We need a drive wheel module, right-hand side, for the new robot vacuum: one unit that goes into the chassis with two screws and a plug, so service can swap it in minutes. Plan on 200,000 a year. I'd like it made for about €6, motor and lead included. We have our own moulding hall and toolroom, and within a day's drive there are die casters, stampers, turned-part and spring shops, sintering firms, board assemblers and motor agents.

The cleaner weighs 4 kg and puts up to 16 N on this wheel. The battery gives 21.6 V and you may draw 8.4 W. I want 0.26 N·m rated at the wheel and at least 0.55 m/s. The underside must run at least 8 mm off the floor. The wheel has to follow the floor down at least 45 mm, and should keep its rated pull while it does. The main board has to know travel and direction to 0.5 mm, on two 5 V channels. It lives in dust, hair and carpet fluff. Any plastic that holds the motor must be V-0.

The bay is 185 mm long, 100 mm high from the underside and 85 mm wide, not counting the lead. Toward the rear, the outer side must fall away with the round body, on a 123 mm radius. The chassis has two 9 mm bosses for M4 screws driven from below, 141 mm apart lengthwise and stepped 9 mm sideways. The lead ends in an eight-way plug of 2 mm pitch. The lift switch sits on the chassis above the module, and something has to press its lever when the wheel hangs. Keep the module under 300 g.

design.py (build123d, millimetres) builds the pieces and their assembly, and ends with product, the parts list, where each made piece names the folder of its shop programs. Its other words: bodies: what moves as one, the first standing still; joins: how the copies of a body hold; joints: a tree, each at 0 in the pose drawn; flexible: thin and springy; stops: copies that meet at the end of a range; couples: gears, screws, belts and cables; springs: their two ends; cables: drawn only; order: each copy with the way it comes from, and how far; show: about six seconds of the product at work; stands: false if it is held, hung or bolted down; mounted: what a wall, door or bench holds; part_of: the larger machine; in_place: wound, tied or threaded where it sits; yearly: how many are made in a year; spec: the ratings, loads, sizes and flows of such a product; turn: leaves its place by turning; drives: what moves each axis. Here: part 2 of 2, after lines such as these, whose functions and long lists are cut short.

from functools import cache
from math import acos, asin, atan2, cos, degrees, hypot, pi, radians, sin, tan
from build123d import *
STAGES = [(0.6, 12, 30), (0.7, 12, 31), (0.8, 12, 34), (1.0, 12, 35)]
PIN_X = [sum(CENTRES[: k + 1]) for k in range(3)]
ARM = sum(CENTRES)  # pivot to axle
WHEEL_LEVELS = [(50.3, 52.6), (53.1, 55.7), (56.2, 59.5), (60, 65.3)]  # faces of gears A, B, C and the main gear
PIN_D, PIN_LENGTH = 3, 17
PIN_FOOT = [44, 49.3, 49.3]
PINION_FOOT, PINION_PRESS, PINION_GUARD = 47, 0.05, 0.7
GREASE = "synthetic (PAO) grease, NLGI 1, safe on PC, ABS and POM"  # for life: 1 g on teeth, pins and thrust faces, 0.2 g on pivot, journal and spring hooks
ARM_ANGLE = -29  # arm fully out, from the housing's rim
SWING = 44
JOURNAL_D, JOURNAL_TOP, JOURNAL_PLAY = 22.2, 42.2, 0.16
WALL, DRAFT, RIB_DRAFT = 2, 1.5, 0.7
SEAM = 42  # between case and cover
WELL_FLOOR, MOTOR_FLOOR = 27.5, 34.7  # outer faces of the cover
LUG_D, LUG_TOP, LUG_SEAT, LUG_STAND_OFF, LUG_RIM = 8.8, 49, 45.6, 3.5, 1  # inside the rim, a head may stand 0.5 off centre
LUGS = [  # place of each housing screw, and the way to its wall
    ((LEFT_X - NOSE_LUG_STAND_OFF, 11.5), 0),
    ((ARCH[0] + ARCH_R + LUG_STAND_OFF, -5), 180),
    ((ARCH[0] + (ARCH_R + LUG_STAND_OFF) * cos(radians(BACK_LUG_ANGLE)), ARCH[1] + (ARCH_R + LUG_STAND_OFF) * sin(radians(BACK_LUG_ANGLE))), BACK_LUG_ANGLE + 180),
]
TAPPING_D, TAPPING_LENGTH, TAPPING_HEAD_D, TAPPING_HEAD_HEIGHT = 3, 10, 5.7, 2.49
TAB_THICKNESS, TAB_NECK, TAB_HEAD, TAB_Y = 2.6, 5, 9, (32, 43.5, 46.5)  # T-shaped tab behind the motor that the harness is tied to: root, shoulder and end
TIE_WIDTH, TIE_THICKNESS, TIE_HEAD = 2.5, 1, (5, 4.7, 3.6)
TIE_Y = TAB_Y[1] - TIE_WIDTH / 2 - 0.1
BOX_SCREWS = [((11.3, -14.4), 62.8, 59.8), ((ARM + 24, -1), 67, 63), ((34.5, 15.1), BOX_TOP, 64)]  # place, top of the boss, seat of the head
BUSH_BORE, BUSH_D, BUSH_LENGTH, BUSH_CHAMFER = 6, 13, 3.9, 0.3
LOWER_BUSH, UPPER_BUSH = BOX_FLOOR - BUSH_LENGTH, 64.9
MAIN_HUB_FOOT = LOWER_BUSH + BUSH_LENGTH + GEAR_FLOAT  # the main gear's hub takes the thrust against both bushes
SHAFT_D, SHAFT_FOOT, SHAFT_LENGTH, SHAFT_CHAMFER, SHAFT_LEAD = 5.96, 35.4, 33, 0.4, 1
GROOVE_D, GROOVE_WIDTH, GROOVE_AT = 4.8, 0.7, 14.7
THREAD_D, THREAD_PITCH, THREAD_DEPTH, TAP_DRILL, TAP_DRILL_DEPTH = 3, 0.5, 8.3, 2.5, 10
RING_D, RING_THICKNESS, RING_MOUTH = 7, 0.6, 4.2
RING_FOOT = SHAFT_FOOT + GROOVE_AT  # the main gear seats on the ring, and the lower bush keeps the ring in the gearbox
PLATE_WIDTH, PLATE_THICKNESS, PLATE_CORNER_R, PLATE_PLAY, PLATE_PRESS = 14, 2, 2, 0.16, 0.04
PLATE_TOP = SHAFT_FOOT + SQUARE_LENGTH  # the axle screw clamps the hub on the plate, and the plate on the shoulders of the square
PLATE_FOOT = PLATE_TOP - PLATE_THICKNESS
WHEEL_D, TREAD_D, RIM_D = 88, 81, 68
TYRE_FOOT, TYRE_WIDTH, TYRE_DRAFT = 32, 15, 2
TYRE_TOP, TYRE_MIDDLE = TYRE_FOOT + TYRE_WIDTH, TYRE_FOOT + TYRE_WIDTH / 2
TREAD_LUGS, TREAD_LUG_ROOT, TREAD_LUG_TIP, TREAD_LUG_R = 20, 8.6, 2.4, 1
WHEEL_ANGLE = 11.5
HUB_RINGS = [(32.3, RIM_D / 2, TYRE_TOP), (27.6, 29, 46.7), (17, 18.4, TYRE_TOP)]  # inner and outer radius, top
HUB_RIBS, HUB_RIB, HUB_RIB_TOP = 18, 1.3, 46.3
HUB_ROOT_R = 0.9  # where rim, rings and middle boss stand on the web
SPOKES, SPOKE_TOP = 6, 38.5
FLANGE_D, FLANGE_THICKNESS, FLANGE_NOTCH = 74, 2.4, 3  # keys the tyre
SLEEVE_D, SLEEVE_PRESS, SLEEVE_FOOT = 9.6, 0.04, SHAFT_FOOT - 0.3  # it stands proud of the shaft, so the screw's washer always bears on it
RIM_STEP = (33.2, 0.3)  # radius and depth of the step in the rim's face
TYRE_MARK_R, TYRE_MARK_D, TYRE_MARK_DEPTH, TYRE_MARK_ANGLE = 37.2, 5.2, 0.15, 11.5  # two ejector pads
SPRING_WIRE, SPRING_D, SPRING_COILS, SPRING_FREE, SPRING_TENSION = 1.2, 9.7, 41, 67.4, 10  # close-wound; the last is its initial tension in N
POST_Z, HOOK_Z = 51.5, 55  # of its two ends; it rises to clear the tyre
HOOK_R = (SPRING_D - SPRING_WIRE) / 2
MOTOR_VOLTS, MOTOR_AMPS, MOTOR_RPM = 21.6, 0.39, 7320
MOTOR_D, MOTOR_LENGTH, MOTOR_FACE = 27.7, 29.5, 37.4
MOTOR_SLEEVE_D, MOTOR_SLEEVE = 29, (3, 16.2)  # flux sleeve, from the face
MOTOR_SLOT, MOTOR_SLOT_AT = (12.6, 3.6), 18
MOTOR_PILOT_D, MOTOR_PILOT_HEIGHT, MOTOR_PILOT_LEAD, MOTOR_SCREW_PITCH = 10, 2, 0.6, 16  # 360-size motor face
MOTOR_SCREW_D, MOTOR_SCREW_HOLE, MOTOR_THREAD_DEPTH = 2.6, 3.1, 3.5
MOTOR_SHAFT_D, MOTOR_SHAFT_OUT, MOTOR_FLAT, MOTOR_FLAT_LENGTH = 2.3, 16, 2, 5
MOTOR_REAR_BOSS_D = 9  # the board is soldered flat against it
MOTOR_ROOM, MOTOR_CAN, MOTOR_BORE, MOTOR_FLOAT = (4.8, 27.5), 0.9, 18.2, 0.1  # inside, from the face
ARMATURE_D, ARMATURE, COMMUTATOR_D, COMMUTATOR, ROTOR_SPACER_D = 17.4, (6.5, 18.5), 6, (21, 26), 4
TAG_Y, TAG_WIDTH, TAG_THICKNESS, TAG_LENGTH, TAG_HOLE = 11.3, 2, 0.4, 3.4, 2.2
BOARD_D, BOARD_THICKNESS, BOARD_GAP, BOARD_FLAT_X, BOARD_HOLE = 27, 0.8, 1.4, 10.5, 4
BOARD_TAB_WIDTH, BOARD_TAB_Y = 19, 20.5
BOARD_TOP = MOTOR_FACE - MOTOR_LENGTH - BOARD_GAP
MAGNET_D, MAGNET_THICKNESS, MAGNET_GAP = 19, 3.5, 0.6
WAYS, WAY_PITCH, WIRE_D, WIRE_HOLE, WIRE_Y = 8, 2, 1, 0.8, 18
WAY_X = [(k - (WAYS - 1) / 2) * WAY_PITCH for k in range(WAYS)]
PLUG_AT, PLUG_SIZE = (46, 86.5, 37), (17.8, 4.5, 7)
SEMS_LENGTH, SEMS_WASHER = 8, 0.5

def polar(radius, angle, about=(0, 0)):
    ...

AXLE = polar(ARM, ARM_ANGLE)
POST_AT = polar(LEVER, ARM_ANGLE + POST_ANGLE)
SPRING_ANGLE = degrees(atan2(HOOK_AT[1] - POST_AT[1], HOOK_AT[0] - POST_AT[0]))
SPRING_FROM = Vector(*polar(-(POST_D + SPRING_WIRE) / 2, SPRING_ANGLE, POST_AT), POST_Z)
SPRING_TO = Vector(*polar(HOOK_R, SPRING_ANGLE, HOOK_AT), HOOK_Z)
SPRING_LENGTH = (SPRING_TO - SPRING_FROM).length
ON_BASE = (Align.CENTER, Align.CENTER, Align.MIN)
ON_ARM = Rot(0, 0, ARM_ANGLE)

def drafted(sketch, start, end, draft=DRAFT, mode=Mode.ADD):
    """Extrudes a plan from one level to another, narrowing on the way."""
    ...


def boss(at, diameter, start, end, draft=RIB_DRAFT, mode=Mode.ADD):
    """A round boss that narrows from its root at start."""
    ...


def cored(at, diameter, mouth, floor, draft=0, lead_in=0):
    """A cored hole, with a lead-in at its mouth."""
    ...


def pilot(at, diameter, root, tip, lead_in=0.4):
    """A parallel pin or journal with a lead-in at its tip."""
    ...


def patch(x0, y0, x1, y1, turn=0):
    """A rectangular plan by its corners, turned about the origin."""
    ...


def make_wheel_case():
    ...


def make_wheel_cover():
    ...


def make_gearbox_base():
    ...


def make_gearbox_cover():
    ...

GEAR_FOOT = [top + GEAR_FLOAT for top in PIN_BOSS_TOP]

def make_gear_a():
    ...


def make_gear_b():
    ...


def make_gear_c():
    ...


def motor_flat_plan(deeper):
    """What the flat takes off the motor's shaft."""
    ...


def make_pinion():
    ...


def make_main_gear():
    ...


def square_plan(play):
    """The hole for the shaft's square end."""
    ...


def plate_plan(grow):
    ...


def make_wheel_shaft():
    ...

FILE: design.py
@cache
def make_fixing_plate():
    with BuildPart() as plate:
        with BuildSketch():
            add(plate_plan(0))
            add(square_plan(PLATE_PLAY), mode=Mode.SUBTRACT)
        extrude(amount=PLATE_THICKNESS)
    return plate.part


@cache
def make_hub():
    centre, web = (0, 0), TYRE_FOOT + WALL
    ceiling = PLATE_FOOT - WALL
    with BuildPart() as hub:
        boss(centre, RIM_D + 0.2, TYRE_MIDDLE, TYRE_FOOT)
        boss(centre, RIM_D + 0.2, TYRE_MIDDLE, TYRE_TOP)
        with BuildSketch(mode=Mode.PRIVATE) as flange:
            Circle(FLANGE_D / 2)
            with PolarLocations(FLANGE_D / 2, HUB_RIBS, 180 / HUB_RIBS):
                Circle(FLANGE_NOTCH / 2 + 0.5, mode=Mode.SUBTRACT)
        drafted(flange.sketch, TYRE_MIDDLE - FLANGE_THICKNESS / 2, TYRE_MIDDLE + FLANGE_THICKNESS / 2, 0)
        cored(centre, 2 * RIM_STEP[0], TYRE_TOP, TYRE_TOP - RIM_STEP[1], 20)
        cored(centre, 2 * HUB_RINGS[0][0], TYRE_TOP - RIM_STEP[1], web, RIB_DRAFT, 0.25)
        for inner, outer, top in HUB_RINGS[1:]:
            boss(centre, 2 * outer + 0.3, web, top)
            cored(centre, 2 * inner, top, web, RIB_DRAFT)
        drafted(plate_plan(WALL), web, PLATE_TOP, RIB_DRAFT)
        fillet(hub.edges().filter_by_position(Axis.Z, web - 0.1, web + 0.1), HUB_ROOT_R)
        for k in range(HUB_RIBS):
            drafted(patch(HUB_RINGS[1][1] - 0.7, -HUB_RIB / 2, HUB_RINGS[0][0] + 0.7, HUB_RIB / 2, k * 360 / HUB_RIBS), web, HUB_RIB_TOP, 0.6)
        for k in range(SPOKES):
            drafted(patch(SHAFT_D, -HUB_RIB / 2, HUB_RINGS[2][0] + 0.7, HUB_RIB / 2, k * 360 / SPOKES), web, SPOKE_TOP, RIB_DRAFT)
        # pocket of the fixing plate on the gearbox side; under it a ribbed sleeve, which the axle screw clamps
        drafted(plate_plan(-PLATE_PRESS / 2), PLATE_TOP, PLATE_FOOT, 0, Mode.SUBTRACT)
        drafted(plate_plan(0.3), PLATE_TOP, PLATE_TOP - 0.6, 30, Mode.SUBTRACT)
        drafted(plate_plan(0.2), TYRE_FOOT, ceiling, DRAFT, Mode.SUBTRACT)
        boss(centre, SLEEVE_D, ceiling, SLEEVE_FOOT)
        for turn in (45, 135):
            drafted(patch(-PLATE_WIDTH * 0.7, -HUB_RIB / 2, PLATE_WIDTH * 0.7, HUB_RIB / 2, turn), ceiling, SLEEVE_FOOT + 0.5, RIB_DRAFT)
        drafted(square_plan(-SLEEVE_PRESS), PLATE_FOOT, SLEEVE_FOOT, 0, Mode.SUBTRACT)
    return hub.part


@cache
def make_tyre():
    grow = TYRE_WIDTH / 2 * tan(radians(TYRE_DRAFT))  # the tread is widest at its middle
    with BuildPart() as lugs:
        with BuildSketch(mode=Mode.PRIVATE) as plan:
            root, tip = TREAD_D / 2 - 0.8, WHEEL_D / 2 + grow / 2
            Polygon((root, -TREAD_LUG_ROOT / 2 - 0.6), (tip, -TREAD_LUG_TIP / 2), (tip, TREAD_LUG_TIP / 2), (root, TREAD_LUG_ROOT / 2 + 0.6), (root - 2, 0), align=None)
            fillet(plan.vertices().group_by(Axis.X)[-1], TREAD_LUG_R)
        for k in range(2 * TREAD_LUGS):  # two staggered rows
            drafted(Rot(0, 0, k * 180 / TREAD_LUGS) * plan.sketch, TYRE_MIDDLE, TYRE_FOOT if k % 2 else TYRE_TOP, TYRE_DRAFT)
    with BuildPart() as tyre:
        for side in (TYRE_FOOT, TYRE_TOP):
            boss((0, 0), TREAD_D + 2 * grow, TYRE_MIDDLE, side, TYRE_DRAFT)
        add(lugs.part)
        cored((0, 0), RIM_D - 1, TYRE_FOOT, TYRE_TOP)
        add(make_hub(), mode=Mode.SUBTRACT)
        for turn in (0, 180):
            cored(polar(TYRE_MARK_R, TYRE_MARK_ANGLE + turn), TYRE_MARK_D, TYRE_TOP, TYRE_TOP - TYRE_MARK_DEPTH, 30)
    return tyre.part


def make_spring():
    # close-wound coils, drawn as a tube, and two hooks that are open toward +x
    with BuildPart() as spring:
        with BuildSketch(Plane.XY.offset(2 * HOOK_R)):
            Circle(SPRING_D / 2)
            Circle(SPRING_D / 2 - SPRING_WIRE, mode=Mode.SUBTRACT)
        extrude(amount=SPRING_LENGTH - 4 * HOOK_R)
        for z, way in ((HOOK_R, 1), (SPRING_LENGTH - HOOK_R, -1)):
            with BuildSketch(Plane.XY.offset(z), mode=Mode.PRIVATE) as section:
                with Locations((-HOOK_R, 0)):
                    Circle(SPRING_WIRE / 2 - 0.02)
            revolve(section.sketch, Axis((0, 0, z), (0, -way, 0)), 180)
            extrude(section.sketch, way * (HOOK_R + SPRING_WIRE))
        Box(2 * SPRING_D, 2 * SPRING_D, SPRING_LENGTH, align=ON_BASE, mode=Mode.INTERSECT)
    return spring.part


@cache
def make_encoder_board():
    with BuildPart() as board:
        with BuildSketch() as plan:
            Circle(BOARD_D / 2)
            add(patch(-BOARD_TAB_WIDTH / 2, 0, BOARD_FLAT_X + 1, BOARD_TAB_Y))
            add(patch(BOARD_FLAT_X, -BOARD_D, BOARD_D, BOARD_D), mode=Mode.SUBTRACT)
            fillet(plan.vertices().filter_by(lambda corner: corner.Y > 1), 1)
            Circle(BOARD_HOLE / 2, mode=Mode.SUBTRACT)
            with Locations((0, TAG_Y), (0, -TAG_Y)):
                Circle(TAG_HOLE / 2, mode=Mode.SUBTRACT)
            with Locations(*[(x, WIRE_Y) for x in WAY_X]):
                Circle(WIRE_HOLE / 2, mode=Mode.SUBTRACT)
        extrude(amount=BOARD_THICKNESS)
    return board.part


# ---- Bought parts


def make_motor():
    """The can's front face lies on z = 0."""
    with BuildPart() as motor:
        boss((0, 0), MOTOR_D, 0, -MOTOR_LENGTH, 0)
        fillet(motor.edges().filter_by(GeomType.CIRCLE), 0.6)
        boss((0, 0), MOTOR_SLEEVE_D, -MOTOR_SLEEVE[0], -MOTOR_SLEEVE[1], 0)
        with BuildSketch(Plane.XZ):  # cooling slots
            with Locations((0, -MOTOR_SLOT_AT)):
                SlotOverall(*MOTOR_SLOT)
        extrude(amount=MOTOR_D, both=True, mode=Mode.SUBTRACT)
        cored((0, 0), MOTOR_BORE, -MOTOR_ROOM[0], -MOTOR_ROOM[1])  # between the magnets
        cored((0, 0), MOTOR_D - 2 * MOTOR_CAN, -MOTOR_SLEEVE[1] + 0.2, -MOTOR_ROOM[1])  # room of the brushes
        pilot((0, 0), MOTOR_PILOT_D, 0, MOTOR_PILOT_HEIGHT)
        pilot((0, 0), MOTOR_REAR_BOSS_D, -MOTOR_LENGTH, -MOTOR_LENGTH - BOARD_GAP, 0.2)
        for way in (1, -1):
            with Locations((0, way * TAG_Y, -MOTOR_LENGTH)):  # tags, with shoulders that carry the board
                Box(TAG_WIDTH, TAG_THICKNESS, TAG_LENGTH, align=(Align.CENTER, Align.CENTER, Align.MAX))
                Box(TAG_WIDTH + 1, TAG_THICKNESS, BOARD_GAP, align=(Align.CENTER, Align.CENTER, Align.MAX))
            cored((0, way * MOTOR_SCREW_PITCH / 2), MOTOR_SCREW_D, 0, -MOTOR_THREAD_DEPTH - 1)
        Hole(MOTOR_SHAFT_D / 2 + 0.02)
    return motor.part


def make_motor_rotor():
    """Shaft, armature, commutator, and the spacers that bear on the can's bushes."""
    with BuildPart() as rotor:
        boss((0, 0), MOTOR_SHAFT_D, -MOTOR_FACE, MOTOR_SHAFT_OUT, 0)
        chamfer(rotor.edges().filter_by(GeomType.CIRCLE), 0.2)
        drafted(motor_flat_plan(0), MOTOR_SHAFT_OUT, MOTOR_SHAFT_OUT - MOTOR_FLAT_LENGTH, 0, Mode.SUBTRACT)
        boss((0, 0), ROTOR_SPACER_D, -MOTOR_ROOM[0] - MOTOR_FLOAT, -MOTOR_ROOM[1] + MOTOR_FLOAT, 0)
        boss((0, 0), COMMUTATOR_D, -COMMUTATOR[0], -COMMUTATOR[1], 0)
        boss((0, 0), ARMATURE_D, -ARMATURE[0], -ARMATURE[1], 0)
        for turn in (0, 120, 240):  # the gaps between its three poles
            drafted(patch(COMMUTATOR_D, -1, ARMATURE_D, 1, turn), -ARMATURE[0], -ARMATURE[1], 0, Mode.SUBTRACT)
    return rotor.part


def make_encoder_magnet():
    with BuildPart() as magnet:
        Cylinder(MAGNET_D / 2, MAGNET_THICKNESS, align=ON_BASE)
        Hole((MOTOR_SHAFT_D - 0.03) / 2)
        chamfer(magnet.edges().filter_by(GeomType.CIRCLE), 0.3)
    return magnet.part


def make_gear_pin():
    with BuildPart() as pin:
        Cylinder(PIN_D / 2, PIN_LENGTH, align=ON_BASE)
        chamfer(pin.edges().filter_by(GeomType.CIRCLE), 0.3)
    return pin.part


def make_bush():
    with BuildPart() as bush:
        Cylinder(BUSH_D / 2, BUSH_LENGTH, align=ON_BASE)
        Hole(BUSH_BORE / 2)
        chamfer(bush.edges().filter_by(GeomType.CIRCLE), BUSH_CHAMFER)
    return bush.part


def make_cable_tie():
    """Drawn tight round the tab and two layers of wires, with its tail cut off; the tab's upper face is z = 0."""
    height = TAB_THICKNESS + 2 * WIRE_D
    with BuildPart() as tie:
        with BuildSketch(Plane.XZ):
            with Locations((0, -height / 2)):
                RectangleRounded(TAB_NECK + 2 * TIE_THICKNESS, height + 2 * TIE_THICKNESS, TIE_THICKNESS)
                Rectangle(TAB_NECK, height, mode=Mode.SUBTRACT)
        extrude(amount=TIE_WIDTH / 2, both=True)
        with Locations((0, 0, -height - TIE_THICKNESS / 2)):
            Box(*TIE_HEAD, align=(Align.CENTER, Align.CENTER, Align.MAX))
        fillet(tie.faces().sort_by(Axis.Z)[0].edges(), TIE_THICKNESS / 2)
    return tie.part


def make_c_ring():
    with BuildPart() as ring:
        with BuildSketch():
            Circle(RING_D / 2)
            Circle(GROOVE_D / 2, mode=Mode.SUBTRACT)
            Rectangle(RING_D, RING_MOUTH, align=(Align.MIN, Align.CENTER), mode=Mode.SUBTRACT)
        extrude(amount=RING_THICKNESS)
    return ring.part


def pan_screw(diameter, length, head, height, washer=0):
    """A cross-recessed pan head screw, with a captive washer of that diameter; it bears on z = 0."""
    under = SEMS_WASHER if washer else 0
    with BuildPart() as screw:
        boss((0, 0), head, under, under + height, 0)
        fillet(screw.edges().sort_by(Axis.Z)[-1], height * 0.5)
        pilot((0, 0), diameter, under, under - length)
        if washer:
            boss((0, 0), washer, 0, under, 0)
        for turn in (0, 90):
            with BuildSketch(Plane.XZ.rotated((0, 0, turn))):
                with Locations((0, under + height)):
                    Trapezoid(diameter, height * 0.6, 55, rotation=180, align=(Align.CENTER, Align.MIN))
            extrude(amount=0.35, both=True, mode=Mode.SUBTRACT)
    return screw.part


def make_tapping_screw():
    return pan_screw(TAPPING_D, TAPPING_LENGTH, TAPPING_HEAD_D, TAPPING_HEAD_HEIGHT)


def make_motor_screw():
    return pan_screw(MOTOR_SCREW_D, SEMS_LENGTH, 4.5, 1.7, 5.5)


def make_axle_screw():
    return pan_screw(THREAD_D, SEMS_LENGTH, 5.5, 2, 9)


def make_plug():
    """Eight-way crimp housing; the wires enter at z = 0."""
    length, width, height = PLUG_SIZE
    with BuildPart() as plug:
        Box(length, width, height, align=ON_BASE)
        Box(length + 1.6, width, 1.2, align=ON_BASE)
        with Locations(*[(x, width / 2, 0) for x in (WAY_X[1], WAY_X[-2])]):  # keys
            Box(1.2, 1.8, height, align=ON_BASE)
        with Locations((0, width / 2, height - 2.4)):  # latch bar
            Box(WAY_X[-2] - WAY_X[1], 1.4, 1.6, align=ON_BASE)
        for x in WAY_X:
            with Locations((x, 0, height - 3)):
                Box(0.8, 0.8, 3, align=ON_BASE, mode=Mode.SUBTRACT)
            with Locations((x, -width / 2, 2)):
                Box(1, 1, 1.6, align=ON_BASE, mode=Mode.SUBTRACT)
            cored((x, 0), WIRE_D + 0.3, 0, 2.5)
    return plug.part


ON_WHEEL = Pos(*AXLE) * Rot(0, 0, WHEEL_ANGLE)

if __name__ == "__main__":
    tapping, pin, bush, motor_screw = make_tapping_screw(), make_gear_pin(), make_bush(), make_motor_screw()
    spring_place = Plane(SPRING_FROM, x_dir=(*polar(1, SPRING_ANGLE + 90), 0), z_dir=SPRING_TO - SPRING_FROM).location
    assembly = Compound(children=[
        Location() * make_wheel_case(),  # Wheel case-1
        Location() * make_wheel_cover(),  # Wheel cover-1
        *[Pos(*at, LUG_SEAT) * tapping for at, _ in LUGS],  # Housing screw
        Pos(0, 0, MOTOR_FACE) * make_motor(),  # Motor-1
        ON_ARM * Pos(0, 0, MOTOR_FACE) * make_motor_rotor(),  # Motor rotor-1
        *[Pos(0, way * MOTOR_SCREW_PITCH / 2, JOURNAL_TOP) * motor_screw for way in (1, -1)],  # Motor screw
        Pos(0, 0, BOARD_TOP - BOARD_THICKNESS) * make_encoder_board(),  # Encoder board-1
        Pos(0, 0, BOARD_TOP - BOARD_THICKNESS - MAGNET_GAP - MAGNET_THICKNESS) * make_encoder_magnet(),  # Encoder magnet-1
        Pos(*PLUG_AT) * make_plug(),  # Harness plug-1
        ON_ARM * Pos(0, 0, PINION_FOOT) * make_pinion(),  # Pinion-1
        ON_ARM * make_gearbox_base(),  # Gearbox base-1
        ON_ARM * make_gearbox_cover(),  # Gearbox cover-1
        *[ON_ARM * Pos(*at, seat) * tapping for at, _, seat in BOX_SCREWS],  # Gearbox screw
        *[ON_ARM * Pos(x, 0, foot) * pin for x, foot in zip(PIN_X, PIN_FOOT)],  # Gear pin
        ON_ARM * Pos(PIN_X[0], 0, GEAR_FOOT[0]) * make_gear_a(),  # Gear A-1
        ON_ARM * Pos(PIN_X[1], 0, GEAR_FOOT[1]) * make_gear_b(),  # Gear B-1
        ON_ARM * Pos(PIN_X[2], 0, GEAR_FOOT[2]) * make_gear_c(),  # Gear C-1
        ON_ARM * Pos(ARM, 0, MAIN_HUB_FOOT) * make_main_gear(),  # Main gear-1
        *[Pos(*AXLE, z) * bush for z in (LOWER_BUSH, UPPER_BUSH)],  # Bush
        ON_WHEEL * Pos(0, 0, SHAFT_FOOT) * make_wheel_shaft(),  # Wheel shaft-1
        ON_WHEEL * Pos(0, 0, RING_FOOT) * make_c_ring(),  # C-ring-1
        ON_WHEEL * make_hub(),  # Hub-1
        ON_WHEEL * make_tyre(),  # Tyre-1
        ON_WHEEL * Pos(0, 0, PLATE_FOOT) * make_fixing_plate(),  # Fixing plate-1
        ON_WHEEL * Pos(0, 0, SLEEVE_FOOT) * Rot(180, 0, 0) * make_axle_screw(),  # Axle screw-1
        spring_place * make_spring(),  # Spring-1
        Pos(0, TIE_Y, SEAM) * make_cable_tie(),  # Cable tie-1
    ])

UP, DOWN, BACKWARD = [0, 0, 1], [0, 0, -1], [0, 1, 0]
MOTOR = f"brushed DC motor 360, {MOTOR_VOLTS} V, {MOTOR_RPM} rpm, {MOTOR_AMPS} A, can {MOTOR_D} x {MOTOR_LENGTH}, double shaft with a flat"
RATIO = STAGES[0][2] * STAGES[1][2] * STAGES[2][2] * STAGES[3][2] / (STAGES[0][1] * STAGES[1][1] * STAGES[2][1] * STAGES[3][1])
SPRING_WAY = ARM_ANGLE + 3  # the spring goes in at this angle, over the tyre and along the gearbox's flank


def wire(k, colour):
    """One way of the harness: from the board, up beside the motor with some slack, under the tie, and round the outside of the arch to the plug."""
    x, across, up = WAY_X[k], (k // 2 - 1.5) * WIRE_D * 1.1, (k % 2 - 0.5) * WIRE_D
    tied = SEAM - TAB_THICKNESS - WIRE_D + up
    return {"d": WIRE_D, "finish": colour + " plastic", "through": [
        ["frame", [x, WIRE_Y, BOARD_TOP], UP],
        ["frame", [x, WIRE_Y, BOARD_TOP + 4], UP],
        ["frame", [x * 0.6, WIRE_Y + 10, MOTOR_FLOOR - 13 + up], [0, 1, 0.7]],
        ["frame", [across, TIE_Y - 7.5 - up, MOTOR_FLOOR - 1.5 + up], [0, 0.7, 1]],
        ["frame", [across, TIE_Y - TIE_WIDTH / 2, tied], BACKWARD],
        ["frame", [across, TAB_Y[2], tied], BACKWARD],
        ["frame", [14 + across, 70 - across, 34 + up], [1, 1, -0.2]],
        ["frame", [x + PLUG_AT[0] - 9, PLUG_AT[1] - 1 - across, PLUG_AT[2] - 11 - x / 2], [1, 0.2, 0]],
        ["frame", [x + PLUG_AT[0], PLUG_AT[1], PLUG_AT[2] - 1], UP],
        ["frame", [x + PLUG_AT[0], PLUG_AT[1], PLUG_AT[2] + 2], UP],
    ]}


def moulded(folder, material, finish):
    return {"folder": folder, "material": material, "finish": finish}


def sems(name, diameter, pitch):
    return {"bought": name, "material": "steel", "finish": "zinc steel",
            "threads": [{"male": True, "d": diameter, "pitch": pitch, "from": [0, 0, 0], "to": [0, 0, SEMS_WASHER - SEMS_LENGTH]}]}


product = {
    "name": "Robot vacuum drive wheel module, right",
    "yearly": 200000,
    "part_of": "robot vacuum cleaner",
    "stands": False,
    "mounted": ["Wheel case-1"],
    "pieces": {
        "Wheel case": moulded("wheel_case", "ABS", "black plastic"),
        "Wheel cover": moulded("wheel_cover", "ABS V0", "black plastic"),
        "Gearbox base": moulded("gearbox_base", "PC", "black plastic"),
        "Gearbox cover": moulded("gearbox_cover", "PC", "black plastic"),
        "Pinion": moulded("pinion", "acetal (POM)", "white plastic"),
        "Gear A": moulded("gear_a", "acetal (POM)", "white plastic"),
        "Gear B": moulded("gear_b", "acetal (POM)", "white plastic"),
        "Gear C": moulded("gear_c", "acetal (POM)", "white plastic"),
        "Main gear": moulded("main_gear", "acetal (POM)", "white plastic"),
        "Hub": moulded("hub", "ABS", "black plastic"),
        "Tyre": moulded("tyre", "TPE", "#55545a rubber"),
        "Wheel shaft": {"folder": "wheel_shaft", "material": "steel C45", "finish": "steel",
                        "threads": [{"male": False, "d": THREAD_D, "pitch": THREAD_PITCH, "from": [0, 0, 0], "to": [0, 0, THREAD_DEPTH]}]},
        "Fixing plate": {"folder": "fixing_plate", "material": "steel DC01", "finish": "zinc steel"},
        "Spring": {"folder": "spring", "material": "spring steel", "finish": "steel"},
        "Encoder board": {"folder": "encoder_board", "material": "FR4", "finish": "#d8b583 plastic"},
        "Motor": {"bought": MOTOR, "material": "steel", "finish": "zinc steel", "inside": "blackened steel", "grams": 39,
                  "threads": [{"male": False, "d": MOTOR_SCREW_D, "pitch": 0.45, "from": [0, y, 0], "to": [0, y, -MOTOR_THREAD_DEPTH]} for y in (MOTOR_SCREW_PITCH / 2, -MOTOR_SCREW_PITCH / 2)]},
        "Motor rotor": {"bought": MOTOR, "material": "steel", "finish": "blackened steel", "grams": 19},
        "Encoder magnet": {"bought": "plastic-bonded ferrite encoder magnet 19 x 3.5, 12 poles", "material": "ferrite", "finish": "dark grey plastic", "grams": 3.6},
        "Harness plug": {"bought": "crimp plug housing, 8 ways, 2 mm pitch, keyed, 100 V 2 A", "material": "PA6", "finish": "white plastic", "grams": 0.8},  # holds eight crimped contacts
        "Bush": {"bought": "sintered bronze bush 6 x 13 x 3.9, sized, vacuum-filled with PAO oil", "material": "sintered bronze SINT-A50, oil-soaked", "finish": "bronze", "grams": 2.7},
        "Cable tie": {"bought": "cable tie 2.5 x 100, nylon, 80 N", "material": "pa66", "finish": "black plastic", "grams": 0.1, "flexible": True},
        "Gear pin": {"bought": "ISO2338 3x17", "material": "stainless steel 304", "finish": "stainless steel"},
        "C-ring": {"bought": "C-ring retaining clip 4.75 x 6.99 x 0.6", "material": "spring steel", "finish": "blackened steel", "flexible": True, "grams": 0.07},
        "Housing screw": {"bought": "TAPPING 3x10", "finish": "blackened steel"},
        "Gearbox screw": {"bought": "TAPPING 3x10", "finish": "blackened steel"},
        "Motor screw": sems("cross pan head screw M2.6 x 8 with captive washer and locking patch", MOTOR_SCREW_D, 0.45),
        "Axle screw": sems("cross pan head screw M3 x 8 with captive 9 mm washer and locking patch", THREAD_D, THREAD_PITCH),
    },
    "bodies": {
        "frame": ["Wheel case-1", "Wheel cover-1"],
        "arm": ["Gearbox base-1", "Gearbox cover-1", *[f"{name}-{k}" for name in ("Gearbox screw", "Gear pin") for k in (1, 2, 3)], "Bush-1", "Bush-2"],
        "rotor": ["Motor rotor-1", "Pinion-1", "Encoder magnet-1"],
        "gear A": ["Gear A-1"],
        "gear B": ["Gear B-1"],
        "gear C": ["Gear C-1"],
        "wheel": ["Wheel shaft-1", "Main gear-1", "C-ring-1", "Hub-1", "Tyre-1", "Fixing plate-1", "Axle screw-1"],
    },
    "joins": [
        ["Pinion-1", "Motor rotor-1", "press"],
        ["Encoder magnet-1", "Motor rotor-1", "press"],
        ["Encoder board-1", "Motor-1", "solder"],
        *[[f"Gear pin-{k}", "Gearbox base-1", "press"] for k in (1, 2, 3)],
        ["Bush-1", "Gearbox base-1", "press"],
        ["Bush-2", "Gearbox cover-1", "press"],
        ["Gearbox cover-1", "Gearbox base-1", "snap"],
        ["Main gear-1", "Wheel shaft-1", "press"],  # on a straight knurl, which cuts its own splines; the shaft is drawn without it
        ["Fixing plate-1", "Hub-1", "press"],
        ["Hub-1", "Wheel shaft-1", "press"],
        ["Cable tie-1", "Wheel cover-1", "tie"],
        ["C-ring-1", "Wheel shaft-1", "snap"],
        ["Tyre-1", "Hub-1", "overmould"],
    ],
    "joints": [
        {"name": "swing", "type": "hinge", "on": "frame", "moves": "arm", "at": [0, 0, JOURNAL_TOP - 1.5], "axis": UP, "range": [0, SWING]},
        {"name": "wheel", "type": "hinge", "on": "arm", "moves": "wheel", "at": [*AXLE, LOWER_BUSH + BUSH_LENGTH / 2], "axis": UP},
        *[{"name": f"gear {name}", "type": "hinge", "on": "arm", "moves": f"gear {name}", "at": [*polar(x, ARM_ANGLE), levels[1]], "axis": UP}
          for name, x, levels in zip("ABC", PIN_X, WHEEL_LEVELS)],
        {"name": "motor", "type": "hinge", "on": "arm", "moves": "rotor", "at": [0, 0, MOTOR_FACE], "axis": UP},
    ],
    "stops": [
        {"joint": "swing", "at": 0, "between": ["Gearbox base-1", "Wheel cover-1"]},
        {"joint": "swing", "at": SWING, "between": ["Gearbox cover-1", "Wheel case-1"]},
    ],
    "couples": [
        {"follows": "gear C", "drive": "wheel", "ratio": -STAGES[3][2] / STAGES[3][1], "between": ["Gear C-1", "Main gear-1"]},
        {"follows": "gear B", "drive": "gear C", "ratio": -STAGES[2][2] / STAGES[2][1], "between": ["Gear B-1", "Gear C-1"]},
        {"follows": "gear A", "drive": "gear B", "ratio": -STAGES[1][2] / STAGES[1][1], "between": ["Gear A-1", "Gear B-1"]},
        {"follows": "motor", "drive": "gear A", "ratio": -STAGES[0][2] / STAGES[0][1], "between": ["Pinion-1", "Gear A-1"]},
    ],
    "drives": [{"joint": "wheel", "by": ["Motor-1", "Motor rotor-1"], "rated": 0.26, "peak": 1.3, "speed": round(MOTOR_RPM * 6 / RATIO), "brake": False}],  # torques are estimates from the motor's 8.4 W and its frame size
    "springs": [{"copy": "Spring-1", "from": ["arm", [*SPRING_FROM]], "to": ["frame", [*SPRING_TO]]}],
    # Motor rail: 21.6 V from the cleaner's battery through its H-bridge, 0.39 A running and 1.6 A stalled; ways 1, 2 and 7, 8 to the motor's tags.
    # Sensor rail: 5 V, 15 mA from the cleaner's main board; way 4 is plus and way 5 ground, to both Hall latches.
    # Encoder: channel A on way 3 and channel B on way 6, to the cleaner's counter inputs. Fuse, stall cut-off and braking are the cleaner's.
    # Lift switch: on the cleaner's chassis, with its own lead; the arm's flag presses its lever through the notch in the case when the wheel drops.
    "cables": [wire(k, "white") for k in range(WAYS)],  # 26 AWG

    "order": [
        {"put": ["Wheel cover-1"]},
        {"group": "motor", "steps": [
            {"put": ["Motor-1", "Motor rotor-1"]},
            {"put": ["Pinion-1"], "from": UP, "travel": 15},
            {"put": ["Encoder board-1"], "from": DOWN, "travel": 15},
            {"put": ["Encoder magnet-1"], "from": DOWN, "travel": 15},
        ]},
        {"put": ["@motor"], "from": DOWN, "travel": 35},
        {"put": ["Motor screw-1", "Motor screw-2"], "from": UP, "travel": 25},
        {"group": "arm", "steps": [
            {"put": ["Gearbox base-1"]},
            {"put": ["Bush-1", "Gear pin-1", "Gear pin-2", "Gear pin-3"], "from": UP, "travel": 25},
            {"put": ["Gear A-1"], "from": UP, "travel": 25, "grease": GREASE},
            {"put": ["Gear B-1"], "from": UP, "travel": 25, "grease": GREASE},
            {"put": ["Gear C-1"], "from": UP, "travel": 25, "grease": GREASE},
            {"group": "axle", "steps": [
                {"put": ["Wheel shaft-1"]},
                {"put": ["C-ring-1"], "from": [*polar(-1, WHEEL_ANGLE), 0], "travel": 15},
                {"put": ["Main gear-1"], "from": UP, "travel": 25},
            ]},
            {"put": ["@axle"], "from": UP, "travel": 40, "grease": GREASE},
            {"group": "lid", "steps": [{"put": ["Gearbox cover-1"]}, {"put": ["Bush-2"], "from": DOWN, "travel": 25}]},
            {"put": ["@lid"], "from": UP, "travel": 25},
            {"put": ["Gearbox screw-1", "Gearbox screw-2", "Gearbox screw-3"], "from": UP, "travel": 25},
            {"group": "wheel", "steps": [
                {"put": ["Hub-1"]},
                {"put": ["Tyre-1"], "in_place": "poured"},  # injected round the hub
                {"put": ["Fixing plate-1"], "from": UP, "travel": 15},
            ]},
            {"put": ["@wheel"], "from": DOWN, "travel": 25},
            {"put": ["Axle screw-1"], "from": DOWN, "travel": 15},  # 0.35 N m, which puts 13 MPa on the hub's sleeve
        ]},
        {"put": ["@arm"], "from": UP, "travel": 35, "grease": GREASE},  # unsprung, while the rotor is turned slowly by its magnet until the pinion meshes
        {"put": ["Wheel case-1"], "from": UP, "travel": 35, "grease": GREASE},
        {"put": ["Housing screw-1", "Housing screw-2", "Housing screw-3"], "from": UP, "travel": 35},
        # The spring goes in last, through the open side, with the arm on its outer stop: over the lever's post, then swung round and drawn onto the horn.
        {"put": ["Spring-1"], "turn": {"at": [*POST_AT, POST_Z], "axis": UP, "angle": SPRING_WAY - SPRING_ANGLE},
         "path": [[*polar(-1.4, SPRING_WAY), 0], [0, 0, 3.5], [*polar(125, SPRING_WAY), 0]], "grease": GREASE},
        {"put": ["Cable tie-1"], "in_place": "tied"},
        {"put": ["Harness plug-1"], "from": BACKWARD, "travel": 15},  # it comes on the harness, with the board
    ],
    "show": [
        {"move": {"swing": SWING}, "seconds": 1},
        {"move": {"wheel": -360}, "seconds": 2, "steady": True},
        {"move": {"wheel": -540, "swing": SWING / 2}, "seconds": 1, "steady": True},
        {"move": {"wheel": -720, "swing": SWING}, "seconds": 1, "steady": True},
        {"move": {"swing": 0}, "seconds": 1},
    ],
    "spec": {
        "grams": 250,
        "volts": MOTOR_VOLTS,
        "watts": round(MOTOR_VOLTS * MOTOR_AMPS, 1),
        "loads": [{"on": "Tyre-1", "newtons": 16, "way": BACKWARD}, {"joint": "wheel", "newton_metres": 0.26}],
    },
}
